**Hand-over after customer visit: benchtop cartesian dispensing robot with controller**

The customer seals small electronic housings by hand, and the beads vary. We would plan for 250 robots a year.

- Needle travel 200 x 200 mm level and 50 mm upright. Speed 500 mm/s level, 300 mm/s upright; 3 m/s² with 2 kg at the tool.
- Repeatability 0.05 mm. Fitting the 2 kg tool may lower the needle by 0.1 mm at most, anywhere in the field.
- Work surfaces lie 0 to 100 mm above the table. Fixtures weigh up to 10 kg, some with vacuum hoses, and bolt down with M4 on a 90 mm grid, three by three.
- Fixtures are slid on from the left or lowered from above. At rest, the table's front 140 mm must be clear overhead across its full width.
- Bench space 800 wide, 750 deep and 600 mm high, with controller, cables and full reach. Total mass 25 kg at most.
- Takes 30 cc barrels, 25.4 mm in diameter, with a Luer lock collar 10.5 x 8 mm (ISO 80369-7). Their other tools have two M4 screws 20 mm apart, a 4 mm locating hole midway between them and a tongue for a 3 mm groove.
- Mains 100 to 230 V, 200 W. Nine-pin D-sub ports for pendant and PC; a start signal for their own air dispenser.
- The needle must not drop at a stop or a power cut. One failed contact must not defeat the emergency stop.
- Indoors, two shifts, with drips of adhesive. The customer guards the station.

We are a small automation builder with machining, sheet metal, welding, finishing, electronics and assembly, and outside suppliers for mouldings, castings, profiles, springs and motion parts.

**Design reasoning**

**Where the arm goes when the operator needs the table**

Loading decides the layout. A moving table would take one level axis off the arm, but a 10 kg fixture alone needs 10 x 3 = 30 N to accelerate, and its vacuum hoses would travel with it. The table stays still.

A portal over the table is the stiffest choice, but it needs a rail or post along the left side, where fixtures slide on. A fixed arm with the head riding along it keeps both sides free, but it always covers the front of the table. I choose a cantilever: X along the rear edge, a column on it, and a Y ram that runs out of a short arm. Drawn in, the needle stands 191 mm behind the table's front edge and the syringe's front knob 30 mm ahead of the needle, so 161 mm stays clear.

The controller goes in its own box. The upper conduit already tops out at about 520 mm, and a 103 mm box under the table would pass the 600 mm limit.

**Speed from steppers**

At 500 mm/s a 10 mm ball screw turns at 3,000 rpm, where a stepper has little torque left. A 20-tooth pulley at 2 mm pitch moves 40 mm a turn, so 500 mm/s is 750 rpm, and 4,000 microsteps give 0.01 mm each. All three axes use the same 9 mm belt section and idler.

X moves about 8.4 kg with the payload: 8.4 x 3 = 25 N, and I allow 41 N with friction. Its 56 mm motor, set to 2 A, should give 70 N at speed. Y moves 4.5 kg: 14 N, allowed as 24 N, against 55 N. Z lifts 2.5 kg: 2.5 x (9.8 + 3) = 32 N, less at least 4 N from a balance spring; with friction I allow 31 N against 55 N. These motor forces are estimates to test.

X and Y belts are set to 60 N, which puts 120 N on shafts rated for 170 N. If X stalls at 137 N, one run goes slack and the other can carry all 137 N round the idler. That puts 274 N on the pin, 6 mm from the shoulder under its seat. On a 3.98 mm seat this is about 270 MPa, so the pins are quenched and tempered 42CrMo4.

**Two kilograms at arm's length**

Fully out, the needle is 404 mm from the column's middle, so the payload's 20 N puts 8 N m into column and table. The column is a 72 x 82 mm extrusion with 4 mm walls, 200 mm tall. The table is 6061 plate, 12 mm thick inside a 30 mm rim and 8 mm at its edge, which carries that moment to the corner feet.

X runs on two 15 mm rails, 70 mm apart. In Y, 12 mm rails will not fit: two 27 mm blocks pushed against the beam's inner walls, 67 mm apart, come within 6.5 mm of the middle, and the idler's flange has a 7.5 mm radius. I use 9 mm rails. The Y blocks sit only 31 mm apart along the ram, because every extra millimetre lengthens the arm. The payload acts 319 mm ahead of them: 20 x 319 / 31 = 206 N as a couple between the two pairs, before the head's own weight. Even with all 4.5 kg at the needle, a block takes (45 x 319 / 31 + 22) / 2 = 243 N, against about 2,500 N static for this size, but the short base costs stiffness.

**A 50 mm stroke for work up to 100 mm high**

A longer Z axis would add weight at the worst place. Instead, the tool bar has a stem with rows of holes that lower it by 0, 30, 60 or 90 mm, and the syringe holder has five rows from 20 mm up to 30 mm down. The end of the stroke can lie from 135 mm above the table to 5 mm below its surface, so the lowest setting needs a taught limit. Dowels, a groove and tongues bring the needle back to its place after each change. The barrel's Luer collar stands in a cone, and two thumbscrews press the barrel against two flats.

**A needle that must not fall**

A belt does not hold when power goes, so the Z motor carries a power-off brake. Its 0.32 N m on a 6.37 mm pitch radius holds 50 N, twice the 25 N of slide and payload. The spring takes a further 4 to 10 N off.

Each closed contact of the stop button works its own force-guided relay, and either relay cuts the motor supply. The first contact alone also holds the common return of the brake and the dispenser signal. If it sticks, the needle could fall and adhesive run on until the board acted. Before release the first must feed both and the second hold their return; the model does not have this wiring yet. The board checks both channels before it starts. Motors draw 4 A and logic 0.9 A at 24 V, about 118 W from the 200 W supply.

Polyurethane buffers meet each axis 2 mm past its travel.

**Making 250 a year**

X body, roof, column, Y beam and ram have constant sections, so they are 6063 extrusions, sawn and then milled where they need seats, ends and openings. Most plates and small blocks are milled 6061. Covers and the control box are 1.2 mm DC01, laser cut, bent and powder coated; none needs its own press tool. Such thin sheet holds no useful thread, so it gets clinch nuts. Rails, motors, drivers, supply, belts and conduit fittings are bought.

**Leads, assembly and service**

One cable links the box to a socket behind X. A rear conduit follows X. Its runs are 86 mm apart, so it bends at 43 mm, three times its 14 mm diameter. An upper conduit follows the ram. Two shifts of motion call for continuous-flex leads, in two looms that plug in.

I build upward: table and X, column, beam and ram, then back plate, Z motor, rail and slide, with the holder last. The box is built separately. Each belt clamp is closed after its belt is in. The X idler's locks are reached from under the table with nothing removed. The upper conduit's fittings sit on inner brackets, so, with the ram pushed out, the arm and head covers come off without unwiring.

**Against the brief**

Travel of 200 x 200 x 50 mm is met, but the last 9 mm forward lies beyond the table's edge. Speed and acceleration with 2 kg are to be tested; the estimated motor forces cover them. Repeatability of 0.05 mm is to be tested; the motors run open loop.

Needle drop under 2 kg is missed. I estimate 0.2 mm at full reach, 0.07 mm of it in the table. It repeats, so paths must be taught with the tool fitted. This is the price of the open front and left side. Even a rigid table would leave 0.2 - 0.07 = 0.13 mm, about half of it from the ram's own bending. Before release the table and the ram must be made stiffer and the Y blocks set further apart, to reach 0.1 mm. The arm grows longer by this, for which 750 - 650 = 100 mm of bench depth is free; the drop must then be measured. The new sections and the blocks' spacing have still to be worked out, and the model does not yet have them.

Work height, from 0 to 100 mm, is met. A 10 kg fixture rests on a table that does not move; the sag it adds is to be tested. The M4 grid is met, but its rear row and right column lie outside the needle's field and serve only for clamping. Left-side loading is met, and so are lowering from above and the clear front, with 161 mm against 140 mm.

Bench space is met: about 665 of 800 wide, 650 of 750 deep with the conduit behind and the ram out, and 520 of 600 mm high. Mass is met at an estimated 19 kg of 25 kg.

Barrel and tool interfaces are met: a 25.8 mm bore with a cone for the collar, and two M4 threads 20 mm apart, a 4 mm dowel and a 3 mm groove. So are mains and 200 W: 200 - 118 = 82 W is left for losses, and 1.1 A at 230 V becomes 2.5 A at 100 V, on a 3.15 A fuse. Both ports and the dispenser signal are met. At rest the brake holds 50 N against 25 N, but a stop cuts motor and brake at once, and a power cut releases the brake's current only at 20 V, the drivers' lowest voltage. Either way the needle sinks until the brake grips, so this need is missed; how far it sinks is to be worked out and tested. Before release the motor relays must open only after the brake has gripped, and in a power cut the brake must grip while the supply still feeds the motors; the model does neither yet. Either stop contact cuts the motors, but only the first cuts the brake's current and the dispenser signal, so the single-contact need is missed until the second is wired in. An earthed start input on the dispenser would lead round the contact in the return, so that input must be an isolated one. The stop's fault response is to be tested, with the dispenser connected.

Covers and block wipers keep drips out, but there are no bellows, so heavy splashing is not covered. Life over two shifts is to be tested, first of all on the balance spring, whose hooks have an estimated fatigue margin of only 1.2. Gaps at the saddle and behind the head close to a few millimetres, so the customer's guard is essential. The volume of 250 a year suits these processes; the robot is not costed.

design.py (build123d, millimetres) builds the pieces and their assembly, and ends with product, the parts list, where each made piece names the folder of its shop programs. Its other words: bodies: what moves as one, the first standing still; joins: how the copies of a body hold; joints: a tree, each at 0 in the pose drawn; couples: gears, screws, belts and cables; springs: their two ends; cables: drawn only; order: each copy with the way it comes from, and how far; show: about six seconds of the product at work; carries: the load of its use; yearly: how many are made in a year; spec: the ratings, loads, sizes and flows of such a product; drives: what moves each axis; tools: tool points with their payload. Part 1 of 4:

FILE: design.py
"""Benchtop cantilever dispensing robot, 200 x 200 x 50 mm, with its control box."""

import functools
import math

from build123d import *


# ---------------------------------------------------------------- sizes common to all
SHEET = 1.2                                   # every cover and bracket
TIGHT_BEND = 2 * SHEET                        # outside radius
PLAY = 0.1                                    # between a cover and what it is screwed to
PITCH = {3: 0.5, 4: 0.7, 5: 0.8}
CLEAR = {3: 3.4, 4: 4.5, 5: 5.5}
COUNTERBORE = {3: 6, 4: 7.5, 5: 9}
CLINCH_HOLE = {3: 4.2, 4: 5.4}
LOCK_WASHER = {3: (6, 0.4), 4: (8, 0.5)}      # DIN 6798 A, pressed flat: captive under the screws of covers, outside brackets and power supply
STRETCH_BORE = 4                              # the M5 threads of column and ram begin this deep, so that their screws stretch over more than a diameter
DOWEL, DOWEL_L, DOWEL_TIGHT, DOWEL_FREE = 4, 10, 3.98, 4.04
DOWEL_PROUD = 3                               # where a dowel is a stop, or takes a piece that the user moves
LEAD_IN, PILOT_PLAY = 0.3, 0.1                # at every bore that takes a motor
MILLED_R = 3.5                                # inside corners of milled outlines
CABLE_HOLE = 20.5                             # for M20 x 1.5 fittings and sockets
OVERRUN = 2                                   # from each end of travel to its buffer

# Buffers of polyurethane, 90 Shore A. An axis that runs in at full speed and force with the payload brings 1.4 J on X,
# 0.8 J on Y and 0.3 J on Z, and squeezes them by about a quarter; all else keeps clear for 3 past the first touch on X, 2.2 on Y, 2 on Z
X_BUFFER_D, X_BUFFER_H, BUFFER_D, BUFFER_H, STUD_L = 10, 10, 8, 8, 3.5

# Belt drive, the same on all axes: GT2, 9 wide, on 20 teeth, set to 60 N on X and Y and, cold and with no tool on, to 25 N on Z
TEETH, TOOTH_PITCH, BELT_W, BELT_T = 20, 2, 9, 0.6
PULLEY_R, PULLEY_HUB, PULLEY_FACE, PULLEY_L = 6.1, 8, 10, 19
IDLER_L, IDLER_LIFT, IDLER_FLOAT = 12, 2, 0.15
PIN_STUD, PIN_NECK, PIN_COLLAR, PIN_FLATS, PIN_SEAT, PIN_GROOVE, PIN_END = 5.5, 1.5, (8, 1.5), 7, (3.98, 5.4), (3.2, 0.65), 1.45
JAW_L, JAW_T, JAW_EDGES, JAW_SCREWS, JAW_SCREW_OFF, PAD_T = 14, 4.5, (-5, 16), 8, 11.5, 4
JAW_GROOVES, GROOVE_D, PAD_HEEL, PAD_REBATE = 6, 1.5, BELT_W / 2 + 1, BELT_T - 0.1   # the pad squeezes the belt's back
FIRST_GROOVE = -(JAW_GROOVES - 1) * TOOTH_PITCH / 2
CLAMP_FACE = PULLEY_R + PAD_T                 # from the middle of the loop to the pad's seat

# Miniature guides: rail width, height and pitch; block width, length, height, gap and holes
MGN15 = dict(w=15, h=10, pitch=40, sink=4.5, block_w=32, block_l=42, block_h=16, gap=4, across=25, along=20, thread=4)
MGN9 = dict(w=9, h=6.5, pitch=20, sink=3.5, block_w=20, block_l=29, block_h=10, gap=2, across=15, along=10, thread=3)

# Stepper faces, NEMA 23 and NEMA 17
NEMA23 = dict(side=56.4, holes=47.14, pilot=38.1, boss=1.6, shaft=6.35)
NEMA17 = dict(side=42.3, holes=31, pilot=22, boss=2, shaft=5)
SHAFT_L, MOTOR_FLANGE, SHAFT_FLAT = 24, 5, 0.5
MOTOR_SOCKET, MOTOR_PLUG_L, PLUG_GRIP = (12.6, 6.4, 5), 8, 0.02     # keyed, four poles at 2.5
BRAKE_D, BRAKE_L = 39, 14                     # spring-applied, on the Z motor's rear shaft
POLE_PITCH, CONNECTOR_T, CONNECTOR_L = 2.5, 4, 22   # the keyed plugs in the leads
SENSOR_W, SENSOR_FORK, SENSOR_TAB, SENSOR_HOLES, SENSOR_HOLE_OFF = 13.4, 5, 6.2, 7, 5.7
FLAG_LIFT, FLAG_HALF, VANE_W = 7.5, 5, 7      # a vane's edge over its sensor's foot; the Y flag's strap and vane

# ---------------------------------------------------------------- work plate
PLATE_W, PLATE_D, PLATE_T, PLATE_R = 400, 450, 8, 6
PLATE_CORE, PLATE_RIM = 12, 30                # inside its rim the plate is thicker, to carry the arm's moment to the feet
LOCK_WINDOW, BOLT_POCKET = (24, 12), 12       # under the X idler's locks, and round the motor bracket's inner bolt
FOOT_D, FOOT_H, FOOT_IN = 18, 8, 10
FIXTURE_MIDDLE, FIXTURE_PITCH = (190, 167), 90
FEET = [(x, y) for x in (FOOT_IN, PLATE_W - FOOT_IN) for y in (FOOT_IN, PLATE_D - FOOT_IN)]

# ---------------------------------------------------------------- X axis: y from its middle, z from the plate's top
X_TRAVEL, X_POSE = (-105, 95), 180
X_HALF, X_WALL_TOP, X_FLOOR, X_SEAT = 55, 41, 6, 26
X_MIDDLE = PLATE_D - X_HALF
X_START, X_END, X_END_T = 4, 326, 12
X_GROOVE_Z = 16
X_GROOVE = [(X_HALF, X_GROOVE_Z - 1.5), (X_HALF - 1.5, X_GROOVE_Z - 1), (X_HALF - 1.5, X_GROOVE_Z + 1), (X_HALF, X_GROOVE_Z + 1.5)]
X_TROUGH, X_TROUGH_LOW, X_CELL_AT, X_CELL = 24, (31, 19), (45, 12.5), (12, 13)
X_RAIL_Y, X_RAIL_L, X_RAIL_FROM = 35, 310, 14
X_BOLTS = [(x, y) for x in (70, 165, 260) for y in (-18, 18)]
X_DOWELS = [(115, 0), (215, 0)]
X_LEFT_PORTS = [(-35, 12), (35, 12)]
X_PORTS = X_LEFT_PORTS + [(-48, 22.5), (48, 22.5)]
ROOF_HALF, ROOF_FLAT, ROOF_LOW, ROOF_TOP, ROOF_T, ROOF_LINE = 45.5, 32, 51, 57.5, 2.5, 14
ROOF_SCREW_Z, ROOF_RIB, ROOF_RIB_W = 54, 28, 6
ROOF_LEFT_PORTS, ROOF_RIGHT_PORTS = (-ROOF_RIB, ROOF_RIB), (-ROOF_RIB, -ROOF_LINE)
HOUSING_HALF, HOUSING_H, HOUSING_R = 56, 72, 5
HOUSING_SCREWS_FRONT = [(X_END + X_END_T / 2, 11.5), (383, 11.5), (X_END + X_END_T / 2, 62.5)]
HOUSING_SCREWS_REAR = [(X_END + X_END_T / 2, z) for z in (35, 60)]
POST_L, POST_T, POST_H, POST_BOLTS = 26, 10, 16, 17
POST_AT = (HOUSING_SCREWS_FRONT[1][0], -HOUSING_HALF + SHEET + PLAY + POST_T / 2, 0)
CARRIAGE_L, CARRIAGE_T, X_BLOCK_X = 88, 8, 22
CARRIAGE_Z = X_SEAT + MGN15["block_h"]
CARRIAGE_RIB, RIB_Y = (3, 1.5), MGN15["block_w"] / 2 - X_RAIL_Y     # it bears on the front blocks' datum faces and sets Y square to X
X_BELT_Y, X_BELT_Z, X_BELT_L = -10, CARRIAGE_Z - CLAMP_FACE, 720
X_MOTOR_X, X_MOTOR_Y, X_MOTOR_L = 368, 0, 54
X_BELT_WINDOW, LEAD_HOLE, SLEEVE_BORE = (14, 19), 14, 12            # the motor's plug passes the sleeve
X_CLAMP_SLIP = 10.5                                                 # the carriage slides forward by this, to take the belt into its clamp
X_IDLER_X = X_MOTOR_X - (X_BELT_L - TEETH * TOOTH_PITCH) / 2
X_IDLER_Y = X_BELT_Y + IDLER_L / 2 + IDLER_LIFT
BRACKET_T, BRACKET_L, BRACKET_H, BRACKET_GAP = 8, 59, 62, 18
BRACKET_SCREWS_Z, BRACKET_BOLTS_X = (17, 47), (356, 380)
X_BASE_T, X_BASE_FOOT, X_DRAW_Z, X_LOCKS = 12, 7, 18, (46, 55)
X_BASE_HEEL, X_BASE_POST, X_BASE_TOE, X_BASE_CROWN = -16, 7, 8, 6
X_LOCK_SLOT = (X_LOCKS[1] - X_LOCKS[0] + CLEAR[4] + 5, CLEAR[4])
X_BUFFERS = [(-13, 45.5), (6, 45.5)]
X_SPACER = X_POSE + X_TRAVEL[0] - CARRIAGE_L / 2 - OVERRUN - X_BUFFER_H - X_START
NOTCH_HALF, NOTCH_X = 22.5, X_END - X_BUFFER_H - OVERRUN - X_TRAVEL[1] - X_POSE   # the right buffers reach into the carriage
X_FLAG_X, X_FLAG_Y, X_FLAG_DROP = 25, 7, 28.5
X_FLAG_W, X_FLAG_FOOT, X_FLAG_SCREWS, X_FLAG_SCREW_OFF = 16, 12.5, 8, 8.5
X_SENSOR_X = X_POSE + X_TRAVEL[1] + X_FLAG_X + 3
X_LEAD, X_LEAD_SLOT, X_LEAD_DEPTH = (-21, 13.5), (273, 305, 7, 18), 27
SADDLE_TOP, SADDLE_TUNNEL, SADDLE_CHAMFER = 68, (46.5, 58.5), 7
SADDLE_Z = CARRIAGE_Z + CARRIAGE_T
SADDLE_BOLTS = [(x, y) for x in (-39, 39) for y in (-51, 51)]
SADDLE_DOWELS = [(0, -51), (0, 51)]
LOOP_Y, LOOP_TOP = 73, 59                                           # the middle of the rear conduit's upper run
LOOP_FIXED_Y, LOOP_LOW = 137, 2                                     # its lower run lies further back, which widens the loop
LOOP_MOVING_X = CARRIAGE_L / 2                                      # it begins at the saddle's right end, so the loop still rolls at the left end of X
LOOP_FIXED_X, SOCKET_X = 255, 320
LOOP_SCREWS_X, LOOP_SCREW_Z = (8, 24), 55.5
LOOP_EAR, LOOP_STRAP_TOP, SOCKET_BRACKET_Z = 15, 4, (LOOP_LOW - 16.5, 28)
SOCKET_SCREWS_X, SOCKET_SCREW_Z = (268, 307), 22.5

# ---------------------------------------------------------------- column
COLUMN_W, COLUMN_D, COLUMN_H, COLUMN_R, COLUMN_WALL = 72, 82, 200, 4, 4
COLUMN_LINES = (-22.5, -10.5, 10.5, 22.5)
COLUMN_PORTS = [(x, y) for x in (-28.5, 28.5) for y in (-31, 31)]
COLUMN_DOWELS, COLUMN_THREAD = [(-30, 0), (30, 0)], 18
COLUMN_RIB, COLUMN_BOSS = (26, 4), (23.5, 26)
GROMMETS, GROMMET_HOLE = [(12, 38), (0, 172)], 20

# ---------------------------------------------------------------- Y axis: from the middle of the column's top
Y_TRAVEL = (0, 200)
ARM_HALF, ARM_FRONT, ARM_REAR, ARM_TOP, ARM_DROP, ARM_R, TRAY_R = 38, -125, 161, 49, -53, 7, 8
ARM_SCREWS_Y, ARM_SCREW_Z, TRAY_SCREW = (-102, 16, 134), 4.5, (92, -6)
TRAY_REAR_SCREWS = (-30, 14)
ARM_FITTING, FITTING_ROOM = (-13.5, 144), 29
TRAY_TOP, TONGUE_HALF, TONGUE_FRONT = ARM_TOP - SHEET - 0.2, 29, 128   # the tray carries the fitting, so the cover lifts off unwired
BEAM_HALF, BEAM_INSIDE, BEAM_FLOOR, BEAM_WALL, GROOVE_HALF, GROOVE_FLOOR = ARM_HALF - SHEET - PLAY, 33.5, 9, 40, 10, 3
FRONT_PLATE_T = 4
BEAM_FRONT, BEAM_REAR = ARM_FRONT + FRONT_PLATE_T, ARM_REAR - SHEET - PLAY
BEAM_ACCESS, BEAM_NOTCH = (88, 24), (-25, -7, 152.5, MILLED_R)
FRONT_PLATE_SCREWS = [(-29, 5.5), (29, 5.5)]
Y_RAIL_X, Y_RAIL_L, Y_RAIL_FROM, Y_RAIL_FIRST = 22, 270, -120, 15
Y_BLOCKS_Y = (99.5, 130.5)
Y_MOTOR_Y, Y_MOTOR_L, Y_BELT_L, Y_BELT_Z = 125, 51, 520, 17
Y_IDLER_Y = Y_MOTOR_Y - (Y_BELT_L - TEETH * TOOTH_PITCH) / 2
Y_LOCKS, Y_DRAW = (Y_IDLER_Y + 14, Y_IDLER_Y + 24), (6, 6)
Y_PILOT, Y_PULLEY_HOLE, Y_LOCK_SLOT = (NEMA23["pilot"] + PILOT_PLAY, 1.8), 19, (CLEAR[3] + 4, CLEAR[3])
RAM_Z = BEAM_FLOOR + MGN9["block_h"]
RAM_HALF, RAM_H, RAM_FOOT_HALF, RAM_FOOT_T, RAM_BRIDGE = 24, 24, 32.5, 5.5, 9
RAM_LIP, LIP_X = 1, MGN9["block_w"] / 2 - Y_RAIL_X                  # it bears on the left blocks' datum faces
RAM_LUG, LUG_R, RAM_STEP = (2.5, 9), 3, (121, 12.5)                 # the feet begin with lugs for the buffers; the tail keeps low under the leads
RAM_SINKS = (6.5, 3)                                                # front and rear: every screw enters its block by 2.5
BUFFER_POCKET = (11, 4)                                             # in the Z back plate
RAM_NOSE, RAM_TAIL = ARM_FRONT - BUFFER_H - OVERRUN + BUFFER_POCKET[1], 141
RAM_SHOULDER = BEAM_FRONT + BUFFER_H + OVERRUN + Y_TRAVEL[1]
RAM_PORTS = [(x, z) for x in (-19, 19) for z in (24, 38)]
RAM_DOWELS = [(-16.5, 31), (16.5, 31)]
Y_CLAMP_Y = 104.5
RAM_GAP, Y_IDLER_WINDOW, Y_BASE_ENDS, Y_BASE_PLAY = 0.6, (12.6, 10.5), (-4, 30), 0.6
Y_BUFFERS_OUT, Y_BUFFERS_IN = [(-29, 24), (29, 24)], [(-31, 36), (31, 36)]
Y_FLAG_SCREWS = [(110.5, 38), (117.5, 38)]
SENSOR_SPACER = (5, 12)                                             # the blocks pass under the Y sensor
Y_SENSOR = (RAM_HALF + SHEET / 2, BEAM_REAR - SENSOR_TAB - SENSOR_FORK / 2, BEAM_FLOOR + SENSOR_SPACER[1])

# ---------------------------------------------------------------- Z axis: y from the ram's nose, z from the cover's lower edge
Z_TRAVEL = (0, 50)
HEAD_BELOW = 32                                                     # the cover's lower edge under the arm's
HEAD_HALF, HEAD_FRONT, HEAD_BACK, HEAD_REAR, HEAD_STEP, HEAD_H, HEAD_R = 40, -47, 1, 52, 84, 154, 7
HEAD_SCREWS_Z = (7, 104)
HEAD_FITTING, FITTING_Y = (21, 112), HEAD_REAR - SHEET - 0.2        # on a bracket, so the cover lifts off unwired
HEAD_BRACKET_X, HEAD_BRACKET_Z = (14, HEAD_HALF - SHEET - 0.3), (85, 129)
HEAD_BRACKET_SCREWS = [(HEAD_FITTING[0], HEAD_FITTING[1] + z) for z in (-6, 6)]   # driven through the fitting's hole
BACK_T, BACK_HALF, BACK_FROM, BACK_TO = 8, HEAD_HALF - SHEET - PLAY, 1, 152
BACK_TAPER_Z, BACK_TAPER = 114, 1                                   # room for the cover's welded top
Z_RAIL_X, Z_RAIL_L, Z_BLOCKS_Z = 12, 150, (83, 126)
Z_RAIL_STOPS = [(Z_RAIL_X + (MGN15["w"] + DOWEL) / 2, z) for z in (16, 136)]   # two dowels that the rail lies against
Z_MOTOR, Z_MOTOR_L, Z_BELT_L, Z_BELT_Y, Z_ADJUST = (-16, 130), 40, 280, -16.25, 3
RECESS_X, RECESS_Z, RECESS_DEPTH = 5.5, 107, 4                      # the motor is let into the back plate, which leaves room for its brake
Z_IDLER_Z = Z_MOTOR[1] - (Z_BELT_L - TEETH * TOOTH_PITCH) / 2
SLIDE_Y, SLIDE_T, SLIDE_RIGHT, SLIDE_H = -BACK_T - MGN15["block_h"], 10, 30, 147
SLIDE_LEFT = Z_MOTOR[0] + CLAMP_FACE
Z_CLAMP_Z = 107
BAR_HALF, BAR_H, BAR_T, BAR_SCREW_X, BAR_GROOVE, TOOL_HOLES = 32, 10, 15, 26, (3, 1), 20
BAR_ROWS, BAR_DOWEL_X, BAR_SEAT = (0, 30, 60, 90), 18, 3.5
STEM_T, STEM_TOP, STEM_WINDOW = 8, 96, (24, 76, 6)
STOP_X, STOP_W, STOP_D, STOP_H, STOP_SCREWS, Z_BUFFER = -31, 12, 25, 8, 6, (-27.5, -28.5)
STOP_Z = BAR_H + OVERRUN + BUFFER_H
EAR_Z, EAR_H = STOP_Z + STOP_H + BUFFER_H + OVERRUN + Z_TRAVEL[1], 12
EAR_ROOT, EAR_TIP, Z_VANE_H = 8, 9, 9.5                             # the ear slopes under the belt's clamp
Z_SENSOR, Z_LEAD_SLOT = (-31, -BACK_T, EAR_Z + Z_VANE_H - 1.5), (11, 5.5)   # the sensor's plug passes the slot
SPRING_X, SPRING_POSTS_Z, SPRING_D, POST_D = 33.5, (54, 147), 7, 5
SPRING_WIRE, SPRING_COILS, SPRING_FREE = 0.7, 83, 70
SPRING_L = SPRING_POSTS_Z[1] - SPRING_POSTS_Z[0] - POST_D

# ---------------------------------------------------------------- syringe holder: from the middle of the tool face
HOLDER_HALF, HOLDER_T, HOLDER_TOP, HOLDER_BOTTOM, HOLDER_TAPER = 17, 9, 41, -51, -24
HOLDER_ROWS = (-20, -10, 0, 20, 30)
TONGUE = (BAR_GROOVE[0] - 0.04, BAR_GROOVE[1] - 0.2)      # one at each row, for the bar's groove
RELIEF_HALF, RELIEF_Z, RELIEF_DEPTH = 15, 34.5, 6         # room for the barrel's flange and an air adapter, any way round
NEEDLE_Y, NEEDLE_Z = -24, -76
BARREL_D, BARREL_TOP, BARREL_SHOULDER = 25.4, 40, -48
LUER_COLLAR = (10.5, 8)                       # ISO 80369-7 lock: diameter and length
RING_PLAY, RING_CORNER = 0.4, 12              # the bore is a rounded square: the thumbscrews press the barrel on its two far flats
RING_BORE = BARREL_D + RING_PLAY
RING_Z, RING_H, RING_R, RING_FRONT, RING_SCREW_X = 11.5, 8, 14.5, 17.5, 13
REST_HALF, REST_T, REST_SCREW_X, REST_CONE = 12, 6, 6, 60
REST_BORE = [LUER_COLLAR[0] + 2 * (z - BARREL_SHOULDER + LUER_COLLAR[1]) * math.tan(math.radians(REST_CONE / 2)) for z in (HOLDER_BOTTOM - REST_T, HOLDER_BOTTOM)]
FRONT_KNOB, SIDE_KNOB = dict(d=13, h=7, thread=8, neck=2), dict(d=11, h=5, thread=4.5, neck=1.5)

# ---------------------------------------------------------------- control box: from its front left lower corner
BOX_W, BOX_D, BOX_H, BOX_R, BOX_FOOT_H = 224, 264, 103, 10, 12
BOX_AT, BOX_TURN = (425, 44, BOX_FOOT_H), -3
BOX_IN = SHEET + PLAY
BOX_SIDE_SCREWS, BOX_SIDE_Z, BOX_FLANGE = (10, BOX_D / 2, BOX_D - 10), 23.5, 32
BOX_TOP_SCREWS = [(x, y) for x in (29, BOX_W - 29) for y in (9, BOX_D - 9)]
BOX_LIP = 16
BOX_FEET = [(x, y) for x in (14, BOX_W - 14) for y in (12, BOX_D - 12)]
VENTS, VENT_FIRST, VENT_PITCH, VENT_W, VENT_L, VENT_Z = 6, 34, 9, 3, 48, 67
PANEL_COLUMNS, PANEL_ROWS = (86, 131, 176), (83, 49, 17)
PURGE, START, STOP = [(x, PANEL_ROWS[0]) for x in PANEL_COLUMNS]
LAMP, SELECTOR, PENDANT = [(x, PANEL_ROWS[1]) for x in PANEL_COLUMNS]
TEACH, SERIAL = [(x, PANEL_ROWS[2]) for x in PANEL_COLUMNS[1:]]
BUTTON_HOLE, STOP_HOLE, LAMP_HOLE, SELECTOR_HOLE, TEACH_HOLE = 16.2, 22.3, 5.2, (17.4, 15.4), (13.2, 12.6)
DSUB_HOLE, DSUB_SCREWS = (19.6, 11), 25                             # DE-9 cut-out
INLET, INLET_HOLE, INLET_SCREWS = (180, 62), (27.4, 47.4), 40       # IEC 60320 C14
FAN, FAN_SIDE, FAN_T, FAN_SCREWS, FAN_SLOTS = (109, 60), 60, 15, 50, (7, 4)
ROBOT_SOCKET, IO_SOCKET = (60, 38), (60, 74)
EARTH_STUD, LID_STUD, EARTH_STACK = (176, 243), (225, 66), 4.5      # on the floor, and in the lid's right side
DRIVERS, DRIVER_HOLES = [(x, 107) for x in (27, 65, 103)], 112
SUPPLY, SUPPLY_HOLES = (BOX_W / 2, 201), 150
RELAYS, RELAY_HOLES = [(50, 32), (104, 32)], 44
RELAY_TABS = dict(feed=-15, coil=-6, mirror=6, load=15)             # coil and mirror contact have two tabs, 6 apart
RELAY_H, TAB, TAB_H = 36, (0.8, 6.3), 8                             # DIN 46244 blades
LIMITER_TABS, LIMITER_LIFT = (RELAYS[0][0] + RELAY_TABS["load"], RELAYS[1][0] + RELAY_TABS["feed"]), 12   # it stands on a tab of each relay
BOARD, BOARD_W, BOARD_D, BOARD_T, BOARD_LIFT = (168, 107), 80, 120, 1.6, 8
BOARD_HOLES = [(x, y) for x in (-36, 36) for y in (-56, 0, 56)]
BOARD_PLUGS = {"X": (-33, -36), "Y": (-33, -18), "Z": (-33, 18), "home": (-33, 37), "power": (-22, 52), "fan": (-6, 53), "I/O": (16, 53),
               "panel": (-10, -53), "selector": (20, -53), "pendant": (33, -38), "serial": (33, -20), "stop": (33, 42), "relay": (33, 26.5), "brake": (33, 12)}

UP, DOWN, RIGHT, LEFT, BACK, FRONT = (0, 0, 1), (0, 0, -1), (1, 0, 0), (-1, 0, 0), (0, 1, 0), (0, -1, 0)
ON_FLOOR, HANGING = (Align.CENTER, Align.CENTER, Align.MIN), (Align.CENTER, Align.CENTER, Align.MAX)
CUT = Mode.SUBTRACT


# ================================================================ features that the pieces share
def at(point, axis=UP, across=None):
    """A place whose z points along axis."""
    return Plane(point, across or (BACK if axis[0] else RIGHT), axis).location


def pair(spacing, middle=0):
    return (middle - spacing / 2, middle + spacing / 2)


def square(spacing, middle=(0, 0)):
    return [(u, v) for u in pair(spacing, middle[0]) for v in pair(spacing, middle[1])]


def outline(*corners):
    """A face through corners (u, v) or (u, v, radius)."""
    with BuildSketch() as face:
        Polygon(*[c[:2] for c in corners], align=None)
        for u, v, radius in (c for c in corners if len(c) == 3):
            fillet(face.vertices().sort_by_distance((u, v, 0))[0], radius)
    return face.sketch


def both_sides(*corners):
    """The corners of a right half, followed by their mirror images."""
    return [*corners, *[(-c[0], *c[1:]) for c in reversed(corners)]]


def bent(*corners):
    """The section of a sheet: corners of its outer face, which turns left by right angles."""
    lefts = [Vector(a[1] - b[1], b[0] - a[0]).normalized() * SHEET for a, b in zip(corners, corners[1:])]
    shifts = [lefts[0], *[a + b for a, b in zip(lefts, lefts[1:])], lefts[-1]]
    inner = [(c[0] + s.X, c[1] + s.Y, *[r - SHEET for r in c[2:]]) for c, s in zip(corners, shifts)]
    return outline(*corners, *reversed(inner))


def along_x(face, start, end, mode=Mode.ADD):
    """Extrudes a face drawn in (y, z)."""
    extrude(Plane.YZ.offset(start) * face, end - start, RIGHT, mode=mode)


def along_y(face, start, end, mode=Mode.ADD):
    """Extrudes a face drawn in (x, z)."""
    extrude(Plane.XZ.offset(-start) * face, end - start, BACK, mode=mode)


def along_z(face, start, end, mode=Mode.ADD):
    extrude(Plane.XY.offset(start) * face, end - start, UP, mode=mode)


def block(xs, ys, zs, mode=Mode.ADD):
    with Locations((xs[0], ys[0], zs[0])):
        Box(xs[1] - xs[0], ys[1] - ys[0], zs[1] - zs[0], align=Align.MIN, mode=mode)


def disc(d, start, end, mode=Mode.ADD):
    with Locations((0, 0, start)):
        Cylinder(d / 2, end - start, align=ON_FLOOR, mode=mode)


def turned(*corners):
    """Revolves corners (radius, z) about z."""
    revolve(Plane.XZ * outline(*corners), Axis.Z)


def hexagon(flats, start, end, mode=Mode.ADD):
    with BuildSketch() as face:
        RegularPolygon(flats / 2, 6, major_radius=False)
    along_z(face.sketch, start, end, mode)


def holes(d, depth, points, axis=UP):
    """Holes that start at points, on a face that looks along axis."""
    with Locations(*[at(p, axis) for p in points]):
        Cylinder(d / 2, depth, align=HANGING, mode=CUT)


def tapped(size, depth, points, axis=UP):
    """Blind threads, drilled three pitches deeper."""
    holes(size, depth, points, axis)
    holes(size - PITCH[size], depth + 3 * PITCH[size], points, axis)


def tapped_through(size, wall, points, axis=UP):
    holes(size, wall, points, axis)


def lead_in(d, point, axis=UP):
    """The chamfer at the mouth of a bore."""
    with Locations(at(point, axis)):
        Cone(d / 2, d / 2 + LEAD_IN, LEAD_IN, align=HANGING, mode=CUT)


def counterbored(size, through, sink, points, axis=UP):
    holes(CLEAR[size], through, points, axis)
    holes(COUNTERBORE[size], sink, points, axis)


def countersunk(size, through, points, axis=UP):
    """For ISO 10642 heads."""
    holes(CLEAR[size], through, points, axis)
    with Locations(*[at(p, axis) for p in points]):
        Cone(1, 1.12 * size, 1.12 * size - 1, align=HANGING, mode=CUT)


def slots(length, width, depth, points, axis, way):
    """Round-ended slots that lie along way."""
    with BuildSketch() as face:
        SlotOverall(length, width)
    for p in points:
        extrude(at(p, axis, way) * face.sketch, -depth, mode=CUT)


def rail_holes(guide, length, first):
    return [first + k * guide["pitch"] for k in range(int((length - first - 5) // guide["pitch"]) + 1)]


def block_holes(guide, middles):
    """(along, across) of the screws in blocks at middles."""
    return [(u, v) for a, b in middles for u in pair(guide["along"], a) for v in pair(guide["across"], b)]


X_RAIL_HOLES = [(X_RAIL_FROM + x, y) for y in (-X_RAIL_Y, X_RAIL_Y) for x in rail_holes(MGN15, X_RAIL_L, 15)]
Y_RAIL_HOLES = [(x, Y_RAIL_FROM + y) for x in (-Y_RAIL_X, Y_RAIL_X) for y in rail_holes(MGN9, Y_RAIL_L, Y_RAIL_FIRST)]
Z_RAIL_HOLES = [(Z_RAIL_X, BACK_FROM + z) for z in rail_holes(MGN15, Z_RAIL_L, 15)]
X_BLOCKS = [(x, y) for y in (-X_RAIL_Y, X_RAIL_Y) for x in (-X_BLOCK_X, X_BLOCK_X)]
Y_BLOCKS = [(y, x) for x in (-Y_RAIL_X, Y_RAIL_X) for y in Y_BLOCKS_Y]
X_BLOCK_HOLES = block_holes(MGN15, X_BLOCKS)
X_CLAMP_HOLES = [(x, X_BELT_Y + JAW_SCREW_OFF) for x in pair(JAW_SCREWS)]
Y_INNER_HOLES = [(x, y) for y, x in block_holes(MGN9, Y_BLOCKS) if abs(x) < Y_RAIL_X]
Y_INNER_FRONT, Y_INNER_REAR = [p for p in Y_INNER_HOLES if p[1] < RAM_STEP[0]], [p for p in Y_INNER_HOLES if p[1] > RAM_STEP[0]]
Y_OUTER_HOLES = [(x, y) for y, x in block_holes(MGN9, Y_BLOCKS) if abs(x) > Y_RAIL_X]
Z_BLOCK_HOLES = [(x, z) for z, x in block_holes(MGN15, [(z, Z_RAIL_X) for z in Z_BLOCKS_Z])]
X_SENSOR_HOLES = [(X_SENSOR_X + SENSOR_HOLE_OFF, y) for y in pair(SENSOR_HOLES, X_FLAG_Y)]
Y_SENSOR_HOLES = [(x, Y_SENSOR[1] + SENSOR_HOLE_OFF) for x in pair(SENSOR_HOLES, Y_SENSOR[0])]
Z_SENSOR_HOLES = [(x, Z_SENSOR[2] - SENSOR_HOLE_OFF) for x in pair(SENSOR_HOLES, Z_SENSOR[0])]
X_FLAG_HOLES = [(x, X_FLAG_Y - X_FLAG_SCREW_OFF) for x in pair(X_FLAG_SCREWS, X_FLAG_X)]
Z_FLAG_HOLES = [(SLIDE_Y - SLIDE_T / 2, z) for z in pair(6, EAR_Z + EAR_H / 2)]
X_BASE_Y = X_IDLER_Y + X_BASE_T / 2
EAR_X = Z_SENSOR[0] + SHEET / 2
BAR_DOWELS = [(x, BAR_H / 2) for x in (-BAR_DOWEL_X, BAR_DOWEL_X)]


# ================================================================ base and X axis
def plate_outline(inset):
    with BuildSketch() as face:
        with Locations((PLATE_W / 2, PLATE_D / 2)):
            RectangleRounded(PLATE_W - 2 * inset, PLATE_D - 2 * inset, PLATE_R)
    return face.sketch


def make_work_plate():
    with BuildPart() as plate:
        along_z(plate_outline(0), 0, PLATE_T)
        along_z(plate_outline(PLATE_RIM), PLATE_T - PLATE_CORE, 0)
        grid = [(FIXTURE_MIDDLE[0] + i * FIXTURE_PITCH, FIXTURE_MIDDLE[1] + j * FIXTURE_PITCH) for i in (-1, 0, 1) for j in (-1, 0, 1)]
        post = [(x, X_MIDDLE + POST_AT[1]) for x in pair(POST_BOLTS, POST_AT[0])]
        bracket = [(x, X_MIDDLE + X_MOTOR_Y - BRACKET_T / 2) for x in BRACKET_BOLTS_X]
        tapped_through(4, PLATE_CORE, [(*p, PLATE_T) for p in grid + FEET + post])
        tapped_through(5, PLATE_CORE, [(x, X_MIDDLE + y, PLATE_T) for x, y in X_BOLTS])
        holes(DOWEL_TIGHT, PLATE_CORE, [(x, X_MIDDLE + y, PLATE_T) for x, y in X_DOWELS])
        slots(*LOCK_WINDOW, PLATE_CORE, [(sum(X_LOCKS) / 2, X_MIDDLE + X_BASE_Y, PLATE_T)], UP, RIGHT)
        holes(CLEAR[4], PLATE_T, [(*p, PLATE_T) for p in bracket])
        holes(BOLT_POCKET, PLATE_CORE, [(*bracket[0], 0)])
    return plate.part


def x_body_section(stock=0):
    """A trough between two rail seats, each with a shoulder, over a closed cell; stock is left on the seats."""
    inner, outer = pair(MGN15["w"], X_RAIL_Y)
    seat = [(outer + 1, X_SEAT), (outer + 1, X_SEAT + stock), (inner + stock, X_SEAT + stock)] if stock else [(inner, X_SEAT)]
    half = [(X_HALF, 0), *X_GROOVE, (X_HALF, X_WALL_TOP - 1), (X_HALF - 1, X_WALL_TOP), (X_HALF - 3, X_WALL_TOP), (X_HALF - 3, X_SEAT), *seat,
            (inner + stock, X_SEAT + 2), (X_TROUGH, X_SEAT + 2), (X_TROUGH, X_TROUGH_LOW[1]), (*X_TROUGH_LOW, 2), (X_TROUGH_LOW[0], X_FLOOR, 2)]
    with BuildSketch() as section:
        add(outline(*both_sides(*half)))
        with Locations(*both_sides(X_CELL_AT)):
            RectangleRounded(*X_CELL, 2, mode=CUT)
    return section.sketch


def make_x_body():
    with BuildPart() as body:
        along_x(x_body_section(), X_START, X_END)
        tapped(3, 8, [(*p, X_SEAT) for p in X_RAIL_HOLES])
        holes(CLEAR[5], X_FLOOR, [(*p, X_FLOOR) for p in X_BOLTS])
        holes(DOWEL_FREE, X_FLOOR, [(*p, X_FLOOR) for p in X_DOWELS])
        slots(*X_LOCK_SLOT, X_FLOOR, [(sum(X_LOCKS) / 2, X_BASE_Y, X_FLOOR)], UP, RIGHT)
        tapped_through(3, X_FLOOR, [(*p, X_FLOOR) for p in X_SENSOR_HOLES])
        tapped(4, 10, [(X_START, *p) for p in X_LEFT_PORTS], LEFT)
        tapped(4, 10, [(X_END, *p) for p in X_PORTS], RIGHT)
        tapped(4, 7.5, [(x, X_HALF, SOCKET_SCREW_Z) for x in SOCKET_SCREWS_X], BACK)
        left, right, low, high = X_LEAD_SLOT
        slots(right - left, high - low, X_LEAD_DEPTH, [((left + right) / 2, X_HALF, (low + high) / 2)], BACK, RIGHT)
    return body.part


def roof_section():
    """Sloping eaves, two lines along the top and four ribs for screws under it."""
    under, (a, b), (c, d) = ROOF_TOP - ROOF_T, pair(ROOF_RIB_W, ROOF_LINE), pair(ROOF_RIB_W, ROOF_RIB)
    half = [(ROOF_LINE - 1.5, ROOF_TOP), (ROOF_LINE, ROOF_TOP - 0.6), (ROOF_LINE + 1.5, ROOF_TOP), (ROOF_FLAT, ROOF_TOP, 6),
            (ROOF_HALF, ROOF_LOW + 1), (ROOF_HALF, ROOF_LOW), (ROOF_HALF - 3.5, ROOF_LOW), (ROOF_FLAT + 1, under - 0.5),
            (d, under - 0.5), (d, ROOF_LOW), (c, ROOF_LOW), (c, under), (b, under), (b, ROOF_LOW), (a, ROOF_LOW), (a, under)]
    return outline(*both_sides(*half))


def make_x_roof():
    with BuildPart() as roof:
        along_x(roof_section(), X_START, X_END)
        tapped(3, 8, [(X_START, y, ROOF_SCREW_Z) for y in ROOF_LEFT_PORTS], LEFT)
        tapped(3, 8, [(X_END, y, ROOF_SCREW_Z) for y in ROOF_RIGHT_PORTS], RIGHT)
    return roof.part


def make_x_end_cap():
    with BuildPart() as cap:
        half = [(X_HALF, 0), *X_GROOVE, (X_HALF, X_WALL_TOP, 2), (ROOF_HALF + 3, X_WALL_TOP + 3, 2), (ROOF_HALF, ROOF_LOW + 1, 2), (ROOF_FLAT, ROOF_TOP + 1, 6)]
        along_x(outline(*both_sides(*half)), 0, X_START)
        countersunk(4, X_START, [(0, *p) for p in X_LEFT_PORTS + [(X_BASE_Y, X_DRAW_Z)]], LEFT)
        countersunk(3, X_START, [(0, y, ROOF_SCREW_Z) for y in ROOF_LEFT_PORTS], LEFT)
        tapped_through(4, X_START, [(0, *p) for p in X_BUFFERS], LEFT)
    return cap.part


def housing_inside(play):
    half, top = HOUSING_HALF - SHEET - play, HOUSING_H - SHEET - play
    return outline(*both_sides((half, 0), (half, top, HOUSING_R - SHEET)))


def make_x_end_plate():
    """Closes the body's right end and is the left wall of the motor housing."""
    with BuildPart() as plate:
        along_x(housing_inside(PLAY), 0, X_END_T)
        with BuildSketch(Plane.YZ):
            with Locations((X_BELT_Y, X_BELT_Z)):
                RectangleRounded(*X_BELT_WINDOW, MILLED_R)
        extrude(amount=X_END_T, mode=CUT)
        counterbored(4, X_END_T, 4.5, [(X_END_T, *p) for p in X_PORTS], RIGHT)
        counterbored(3, X_END_T, 3.5, [(X_END_T, y, ROOF_SCREW_Z) for y in ROOF_RIGHT_PORTS], RIGHT)
        counterbored(4, X_END_T, 4.5, [(0, X_MOTOR_Y - BRACKET_T / 2, z) for z in BRACKET_SCREWS_Z], LEFT)
        holes(LEAD_HOLE, X_END_T, [(X_END_T, *X_LEAD)], RIGHT)
        tapped(4, 6, [(0, *p) for p in X_BUFFERS], LEFT)
        edge = HOUSING_HALF - SHEET - PLAY
        tapped(3, 7, [(X_END_T / 2, -edge, z) for _, z in HOUSING_SCREWS_FRONT[::2]], FRONT)
        tapped(3, 7, [(X_END_T / 2, edge, z) for _, z in HOUSING_SCREWS_REAR], BACK)
    return plate.part


def make_x_motor_bracket():
    """NEMA 23 face; the belt leaves through the slot. Origin: the motor's axis on its face."""
    left, floor = X_END + X_END_T - X_MOTOR_X, -X_BELT_Z
    with BuildPart() as bracket:
        block((left, left + BRACKET_L), (-BRACKET_T, 0), (floor, floor + BRACKET_H))
        holes(NEMA23["pilot"] + PILOT_PLAY, BRACKET_T, [(0, 0, 0)], BACK)
        lead_in(NEMA23["pilot"] + PILOT_PLAY, (0, 0, 0), BACK)
        block((left, 0), (-BRACKET_T, 0), pair(BRACKET_GAP), CUT)
        tapped_through(4, BRACKET_T, [(x, 0, z) for x, z in square(NEMA23["holes"])], BACK)
        tapped(4, 10, [(left, -BRACKET_T / 2, floor + z) for z in BRACKET_SCREWS_Z], LEFT)
        tapped(4, 9.5, [(x - X_MOTOR_X, -BRACKET_T / 2, floor) for x in BRACKET_BOLTS_X], DOWN)
    return bracket.part


def make_cover_post():
    with BuildPart() as post:
        Box(POST_L, POST_T, POST_H, align=ON_FLOOR)
        holes(CLEAR[4], POST_H, [(x, 0, POST_H) for x in pair(POST_BOLTS)])
        tapped_through(3, POST_T, [(0, -POST_T / 2, HOUSING_SCREWS_FRONT[1][1])], FRONT)
    return post.part


def make_x_motor_cover():
    with BuildPart() as cover:
        along_x(bent(*both_sides((HOUSING_HALF, 0), (HOUSING_HALF, HOUSING_H, HOUSING_R))), 0, PLATE_W - X_END)
        holes(CLEAR[3], SHEET, [(x - X_END, -HOUSING_HALF, z) for x, z in HOUSING_SCREWS_FRONT], FRONT)
        holes(CLEAR[3], SHEET, [(x - X_END, HOUSING_HALF, z) for x, z in HOUSING_SCREWS_REAR], BACK)
    return cover.part


def make_x_cover_end():
    with BuildPart() as end:
        along_x(housing_inside(0), -SHEET, 0)
    return end.part


def make_x_idler_base():
    """Drawn along the trough by one screw, and locked by two from under the work plate with nothing taken off. Origin: under the pin, on its seat."""
    height, locks = X_BELT_Z - X_FLOOR, [x - X_IDLER_X for x in X_LOCKS]
    with BuildPart() as base:
        toe, top = locks[1] + X_BASE_TOE, height + X_BASE_CROWN
        along_y(outline((X_BASE_HEEL, 0), (toe, 0), (toe, X_BASE_FOOT), (X_BASE_POST, X_BASE_FOOT, MILLED_R), (X_BASE_POST, top, 3), (X_BASE_HEEL, top, 3)), 0, X_BASE_T)
        tapped_through(4, X_BASE_T, [(0, 0, height)], FRONT)
        tapped(4, 14, [(X_BASE_HEEL, X_BASE_T / 2, X_DRAW_Z - X_FLOOR)], LEFT)
        tapped_through(4, X_BASE_FOOT, [(x, X_BASE_T / 2, 0) for x in locks], DOWN)
    return base.part


def make_idler_pin():
    """M4 stud, collar with flats, seat and shoulder for two 684 bearings, groove for a DIN 6799 3.2 clip.
    A stalled X belt bends the seat to 270 MPa, so the bar is bought quenched and tempered."""
    (collar, collar_top), (seat, shoulder), (root, width) = [(a / 2, b) for a, b in (PIN_COLLAR, PIN_SEAT, PIN_GROOVE)]
    groove = IDLER_LIFT + IDLER_L + IDLER_FLOAT
    end = groove + PIN_END
    with BuildPart() as pin:
        turned((0, -PIN_STUD), (1.5, -PIN_STUD), (2, 0.5 - PIN_STUD), (2, -PIN_NECK), (1.5, -PIN_NECK), (1.5, 0), (collar, 0), (collar, collar_top),
               (shoulder / 2, collar_top), (shoulder / 2, IDLER_LIFT), (seat, IDLER_LIFT), (seat, groove), (root, groove), (root, groove + width),
               (seat, groove + width), (seat, end - 0.3), (seat - 0.3, end), (0, end))
        for y in ((-collar, -PIN_FLATS / 2), (PIN_FLATS / 2, collar)):
            block(pair(2 * collar), y, (0, collar_top), CUT)
    return pin.part


def belt_jaw(hole):
    """x along the belt, y across it from its middle, z = 0 on the lands between the GT2 grooves."""
    with BuildPart() as jaw:
        block(pair(JAW_L), JAW_EDGES, (-JAW_T, 0))
        grooves = [(FIRST_GROOVE + k * TOOTH_PITCH, JAW_EDGES[0], 0) for k in range(JAW_GROOVES)]
        holes(GROOVE_D, BELT_W + 1, grooves, FRONT)
        with Locations(*[(x, y + BELT_W + 1, 0) for x, y, _ in grooves]):
            Sphere(GROOVE_D / 2, rotation=(0, 0, 90), mode=CUT)
        holes(hole, JAW_T, [(x, JAW_SCREW_OFF, 0) for x in pair(JAW_SCREWS)])
    return jaw.part


def make_belt_jaw():
    return belt_jaw(CLEAR[3])


def make_y_belt_jaw():
    """Tapped, so that it hangs ready on the ram with its pad; the X carriage takes the same."""
    return belt_jaw(3)


def make_belt_pad():
    """Bears on the belt's back; its heel rests on the jaw."""
    with BuildPart() as pad:
        block(pair(JAW_L), JAW_EDGES, (0, PAD_T))
        block(pair(JAW_L), (JAW_EDGES[0], PAD_HEEL), (0, PAD_REBATE), CUT)
        holes(CLEAR[3], PAD_T, [(x, JAW_SCREW_OFF, PAD_T) for x in pair(JAW_SCREWS)])
    return pad.part


def make_x_carriage():
    end, (rib_w, rib_h) = CARRIAGE_L / 2, CARRIAGE_RIB
    with BuildPart() as carriage:
        Box(CARRIAGE_L, 2 * HOUSING_HALF, CARRIAGE_T, align=ON_FLOOR)
        block(pair(CARRIAGE_L), (RIB_Y, RIB_Y + rib_w), (-rib_h, 0))
        along_z(outline((end, NOTCH_HALF), (NOTCH_X, NOTCH_HALF, MILLED_R), (NOTCH_X, -NOTCH_HALF, MILLED_R), (end, -NOTCH_HALF)), -rib_h, CARRIAGE_T, CUT)
        counterbored(3, CARRIAGE_T, 3.5, [(*p, CARRIAGE_T) for p in X_BLOCK_HOLES + X_CLAMP_HOLES])
        tapped_through(4, CARRIAGE_T, [(*p, CARRIAGE_T) for p in SADDLE_BOLTS])
        holes(DOWEL_TIGHT, CARRIAGE_T, [(*p, CARRIAGE_T) for p in SADDLE_DOWELS])
        tapped_through(3, CARRIAGE_T, [(*p, CARRIAGE_T) for p in X_FLAG_HOLES])
    return carriage.part


def make_x_flag():
    """Origin: over the vane's middle, on the carriage's underside."""
    with BuildPart() as flag:
        along_x(bent((SHEET / 2, -X_FLAG_DROP), (SHEET / 2, 0, TIGHT_BEND), (-X_FLAG_FOOT, 0)), *pair(X_FLAG_W))
        holes(CLEAR[3], SHEET, [(x - X_FLAG_X, y - X_FLAG_Y, 0) for x, y in X_FLAG_HOLES])
    return flag.part


def make_saddle():
    """Bridges the roof and stands on the carriage's two wings."""
    top, (span, arch) = SADDLE_TOP - SADDLE_Z, SADDLE_TUNNEL
    arch -= SADDLE_Z
    with BuildPart() as saddle:
        half = [(span, arch), (span, 0), (HOUSING_HALF, 0), (HOUSING_HALF, top - SADDLE_CHAMFER), (HOUSING_HALF - SADDLE_CHAMFER, top)]
        along_x(outline(*both_sides(*half)), *pair(CARRIAGE_L))
        counterbored(4, top, top - 6, [(*p, top) for p in SADDLE_BOLTS])
        counterbored(5, top - arch, 5.3, [(*p, arch) for p in COLUMN_PORTS], DOWN)
        holes(DOWEL_FREE, 6, [(*p, 0) for p in SADDLE_DOWELS], DOWN)
        holes(DOWEL_FREE, top - arch, [(*p, top) for p in COLUMN_DOWELS])
        tapped_through(4, HOUSING_HALF - span, [(x, HOUSING_HALF, LOOP_SCREW_Z - SADDLE_Z) for x in LOOP_SCREWS_X], BACK)
    return saddle.part


def make_loop_bracket():
    """Carries the rear conduit's moving end. Origin: on the saddle's rear face, level with the fitting"""
    reach, end = LOOP_Y - HOUSING_HALF, LOOP_SCREWS_X[0] - LOOP_MOVING_X - 7
    with BuildPart() as bracket:
        along_z(bent((end, 0), (SHEET, 0, TIGHT_BEND), (SHEET, reach + LOOP_EAR)), -LOOP_EAR, LOOP_EAR)
        block((end, -8), (0, SHEET), (LOOP_STRAP_TOP, LOOP_EAR), CUT)
        holes(CABLE_HOLE, SHEET, [(0, reach, 0)], LEFT)
        holes(CLEAR[4], SHEET, [(x - LOOP_MOVING_X, 0, LOOP_SCREW_Z - LOOP_TOP) for x in LOOP_SCREWS_X], FRONT)
    return bracket.part


def make_socket_bracket():
    """A tray behind the X body; its ends carry the rear conduit's fixed fitting and the robot's socket"""
    length, reach, (floor, top) = SOCKET_X - LOOP_FIXED_X, LOOP_FIXED_Y - X_HALF, SOCKET_BRACKET_Z
    left, right, low, high = X_LEAD_SLOT
    corner = TIGHT_BEND + 1.6
    with BuildPart() as bracket:
        along_x(bent((0, top), (0, floor, TIGHT_BEND), (corner + SHEET, floor)), corner, length - corner)
        along_y(bent((0, LOOP_LOW + LOOP_EAR), (0, floor, TIGHT_BEND), (length, floor, TIGHT_BEND), (length, LOOP_LOW + LOOP_EAR)), corner, reach + LOOP_EAR)
        holes(CABLE_HOLE, length, [(0, reach, LOOP_LOW)], LEFT)
        holes(CLEAR[4], SHEET, [(x - LOOP_FIXED_X, 0, SOCKET_SCREW_Z) for x in SOCKET_SCREWS_X], FRONT)
        slots(right - left, high - low, SHEET, [((left + right) / 2 - LOOP_FIXED_X, 0, (low + high) / 2)], FRONT, RIGHT)
    return bracket.part


# ================================================================ column and Y axis
def column_section():
    """A hollow with a screw port in each corner, a dowel rib on each side and four lines front and back."""
    x, y = COLUMN_W / 2 - COLUMN_WALL, COLUMN_D / 2 - COLUMN_WALL
    quarter = [(*COLUMN_RIB, 1.5), (x, COLUMN_RIB[1], 1.5), (x, COLUMN_BOSS[1], 1.5), (*COLUMN_BOSS, 3), (COLUMN_BOSS[0], y, 1.5)]
    with BuildSketch() as section:
        RectangleRounded(COLUMN_W, COLUMN_D, COLUMN_R)
        add(outline(*both_sides(*[(u, -v, r) for u, v, r in reversed(quarter)], *quarter)), mode=CUT)
        with Locations(*COLUMN_PORTS):
            Circle((5 - PITCH[5]) / 2, mode=CUT)
        with Locations(*[(u, v) for u in COLUMN_LINES for v in pair(COLUMN_D)]):
            RegularPolygon(1, 4, mode=CUT)
    return section.sketch


def make_column():
    with BuildPart() as column:
        extrude(column_section(), COLUMN_H)
        for z, axis in ((0, DOWN), (COLUMN_H, UP)):
            holes(5, COLUMN_THREAD, [(*p, z) for p in COLUMN_PORTS], axis)
            holes(CLEAR[5], STRETCH_BORE, [(*p, z) for p in COLUMN_PORTS], axis)
            holes(DOWEL_TIGHT, 6, [(*p, z) for p in COLUMN_DOWELS], axis)
        holes(GROMMET_HOLE, COLUMN_WALL, [(x, COLUMN_D / 2, z) for x, z in GROMMETS], BACK)
    return column.part

def beam_section(stock=0):
    """A channel with a groove for the idler's base between two rail shoulders; stock is left on the seats."""
    inner, outer = pair(MGN9["w"], Y_RAIL_X)
    seat = [(outer + 1, BEAM_FLOOR), (outer + 1, BEAM_FLOOR + stock), (inner + stock, BEAM_FLOOR + stock)] if stock else [(inner, BEAM_FLOOR)]
    return outline(*both_sides((BEAM_HALF, 0), (BEAM_HALF, BEAM_WALL), (BEAM_INSIDE, BEAM_WALL), (BEAM_INSIDE, BEAM_FLOOR), *seat,
                               (inner + stock, BEAM_FLOOR + 1), (GROOVE_HALF, BEAM_FLOOR + 1), (GROOVE_HALF, GROOVE_FLOOR)))


def make_y_beam():
    with BuildPart() as beam:
        along_y(beam_section(), BEAM_FRONT, BEAM_REAR)
        block((BEAM_INSIDE, BEAM_HALF), (BEAM_ACCESS[0], BEAM_REAR), (BEAM_ACCESS[1], BEAM_WALL), CUT)   # lets a driver reach clamp and flag
        left, right, front, corner = BEAM_NOTCH
        along_z(outline((left, BEAM_REAR), (left, front, corner), (right, front, corner), (right, BEAM_REAR)), 0, BEAM_FLOOR + 1, CUT)
        tapped_through(3, BEAM_FLOOR, [(*p, BEAM_FLOOR) for p in Y_RAIL_HOLES + Y_SENSOR_HOLES])
        counterbored(5, BEAM_FLOOR, 5.3, [(*p, BEAM_FLOOR) for p in COLUMN_PORTS])
        holes(DOWEL_FREE, BEAM_FLOOR, [(*p, BEAM_FLOOR) for p in COLUMN_DOWELS])
        tapped_through(4, BEAM_FLOOR, [(*p, BEAM_FLOOR) for p in square(NEMA23["holes"], (0, Y_MOTOR_Y))])
        holes(*Y_PILOT, [(0, Y_MOTOR_Y, 0)], DOWN)
        lead_in(Y_PILOT[0], (0, Y_MOTOR_Y, 0), DOWN)
        holes(Y_PULLEY_HOLE, GROOVE_FLOOR, [(0, Y_MOTOR_Y, 0)], DOWN)
        slots(*Y_LOCK_SLOT, GROOVE_FLOOR, [(0, y, 0) for y in Y_LOCKS], DOWN, BACK)
        for side in (LEFT, RIGHT):
            tapped(3, 7, [(side[0] * BEAM_HALF, y, ARM_SCREW_Z) for y in ARM_SCREWS_Y], side)
        tapped(4, 9.5, [(x, BEAM_FRONT, z) for x, z in FRONT_PLATE_SCREWS], FRONT)
        tapped(3, 6.5, [(x, BEAM_REAR, ARM_SCREW_Z) for x in TRAY_REAR_SCREWS], BACK)
    return beam.part


def make_y_front_plate():
    """The ram runs through its window; it carries the Y buffers and the idler's draw screw."""
    with BuildPart() as plate:
        along_y(outline(*both_sides((BEAM_HALF, 0), (BEAM_HALF, ARM_TOP - SHEET - 0.3, ARM_R - SHEET))), -FRONT_PLATE_T, 0)
        window = [Y_IDLER_WINDOW, (Y_IDLER_WINDOW[0], RAM_Z - RAM_GAP), (RAM_HALF + RAM_GAP, RAM_Z - RAM_GAP), (RAM_HALF + RAM_GAP, RAM_Z + RAM_H + RAM_GAP)]
        along_y(outline(*both_sides(*window)), -FRONT_PLATE_T, 0, CUT)
        countersunk(4, FRONT_PLATE_T, [(x, -FRONT_PLATE_T, z) for x, z in FRONT_PLATE_SCREWS], FRONT)
        countersunk(3, FRONT_PLATE_T, [(Y_DRAW[0], -FRONT_PLATE_T, Y_DRAW[1])], FRONT)
        tapped_through(3, FRONT_PLATE_T, [(x, 0, z) for x, z in Y_BUFFERS_OUT + Y_BUFFERS_IN], BACK)
    return plate.part


def make_y_idler_base():
    """Slides in the beam's groove. Origin: the pin's seat."""
    height = BEAM_FLOOR - GROOVE_FLOOR
    with BuildPart() as base:
        block(pair(2 * GROOVE_HALF - Y_BASE_PLAY), Y_BASE_ENDS, (-height, 0))
        tapped_through(4, height, [(0, 0, 0)])
        tapped_through(3, height, [(0, y - Y_IDLER_Y, 0) for y in Y_LOCKS])
        tapped(3, 9, [(Y_DRAW[0], Y_BASE_ENDS[0], Y_DRAW[1] - BEAM_FLOOR)], FRONT)
    return base.part


def ram_section(stock=0):
    """Two legs with feet for the blocks; the belt runs in the tunnel between them. Stock is left on the blocks' seats and on the lip."""
    with BuildSketch() as section:
        add(outline(*both_sides((CLAMP_FACE, RAM_H - RAM_BRIDGE), (CLAMP_FACE, -stock), (RAM_FOOT_HALF, -stock), (RAM_FOOT_HALF, RAM_LUG[1]),
                                (RAM_HALF, RAM_LUG[1]), (RAM_HALF, RAM_H, 1))))
        add(outline((LIP_X - stock, 0), (LIP_X - stock, -RAM_LIP), (-CLAMP_FACE, -RAM_LIP), (-CLAMP_FACE, 0)))
    return section.sketch


def make_y_ram():
    (lug_l, lug_h), (step_y, step_h) = RAM_LUG, RAM_STEP
    with BuildPart() as ram:
        along_y(ram_section(), RAM_NOSE, RAM_TAIL)
        for side in (-1, 1):
            flank, edge = side * RAM_HALF, side * (RAM_FOOT_HALF + 1)
            block(sorted((flank, edge)), (RAM_NOSE, RAM_SHOULDER), (0, lug_h), CUT)
            along_z(outline((edge, RAM_SHOULDER + lug_l), (edge, RAM_TAIL), (flank, RAM_TAIL), (flank, RAM_SHOULDER + lug_l, LUG_R)), RAM_FOOT_T, lug_h, CUT)
        block(pair(2 * RAM_HALF), (step_y, RAM_TAIL), (step_h, RAM_H), CUT)
        counterbored(3, RAM_H, RAM_SINKS[0], [(*p, RAM_H) for p in Y_INNER_FRONT])
        counterbored(3, step_h, RAM_SINKS[1], [(*p, step_h) for p in Y_INNER_REAR])
        holes(CLEAR[3], RAM_FOOT_T, [(*p, RAM_FOOT_T) for p in Y_OUTER_HOLES])
        counterbored(3, RAM_HALF - CLAMP_FACE, 3, [(RAM_HALF, y, Y_BELT_Z + JAW_SCREW_OFF - RAM_Z) for y in pair(JAW_SCREWS, Y_CLAMP_Y)], RIGHT)
        tapped(3, 6.5, [(RAM_HALF, y, z - RAM_Z) for y, z in Y_FLAG_SCREWS], RIGHT)
        ports = [(x, RAM_NOSE, z - RAM_Z) for x, z in RAM_PORTS]
        tapped(5, STRETCH_BORE + 11, ports, FRONT)
        holes(CLEAR[5], STRETCH_BORE, ports, FRONT)
        holes(DOWEL_TIGHT, 6, [(x, RAM_NOSE, z - RAM_Z) for x, z in RAM_DOWELS], FRONT)
    return ram.part


def make_y_flag():
    (front, level), tip = Y_FLAG_SCREWS[0], Y_SENSOR[1] + SENSOR_FORK / 2
    low, (under, over) = Y_SENSOR[2] + FLAG_LIFT, pair(2 * FLAG_HALF, level)
    with BuildPart() as flag:
        along_x(outline((front - FLAG_HALF, under, 1), (tip - VANE_W, under, 1), (tip - VANE_W, low, 1), (tip, low, 1), (tip, over, 3), (front - FLAG_HALF, over, 1)), 0, SHEET)
        holes(CLEAR[3], SHEET, [(0, *p) for p in Y_FLAG_SCREWS], LEFT)
    return flag.part


def make_arm_cover():
    """One U over the beam; behind the column its sides reach down over the NEMA 23 motor."""
    with BuildPart() as cover:
        along_y(bent(*both_sides((ARM_HALF, ARM_DROP), (ARM_HALF, ARM_TOP, ARM_R))), ARM_FRONT, ARM_REAR)
        side = outline((ARM_FRONT, 0), (COLUMN_D / 2, 0), (COLUMN_D / 2, ARM_DROP), (ARM_REAR, ARM_DROP, TRAY_R), (ARM_REAR, ARM_TOP + 1), (ARM_FRONT, ARM_TOP + 1))
        along_x(side, -ARM_HALF - 1, ARM_HALF + 1, Mode.INTERSECT)
        holes(CLEAR[3], 2 * ARM_HALF, [(ARM_HALF, y, ARM_SCREW_Z) for y in ARM_SCREWS_Y] + [(ARM_HALF, *TRAY_SCREW)], RIGHT)
        slots(2 * (ARM_REAR - ARM_FITTING[1]) + FITTING_ROOM, FITTING_ROOM, SHEET, [(ARM_FITTING[0], ARM_REAR, ARM_TOP)], UP, BACK)
    return cover.part
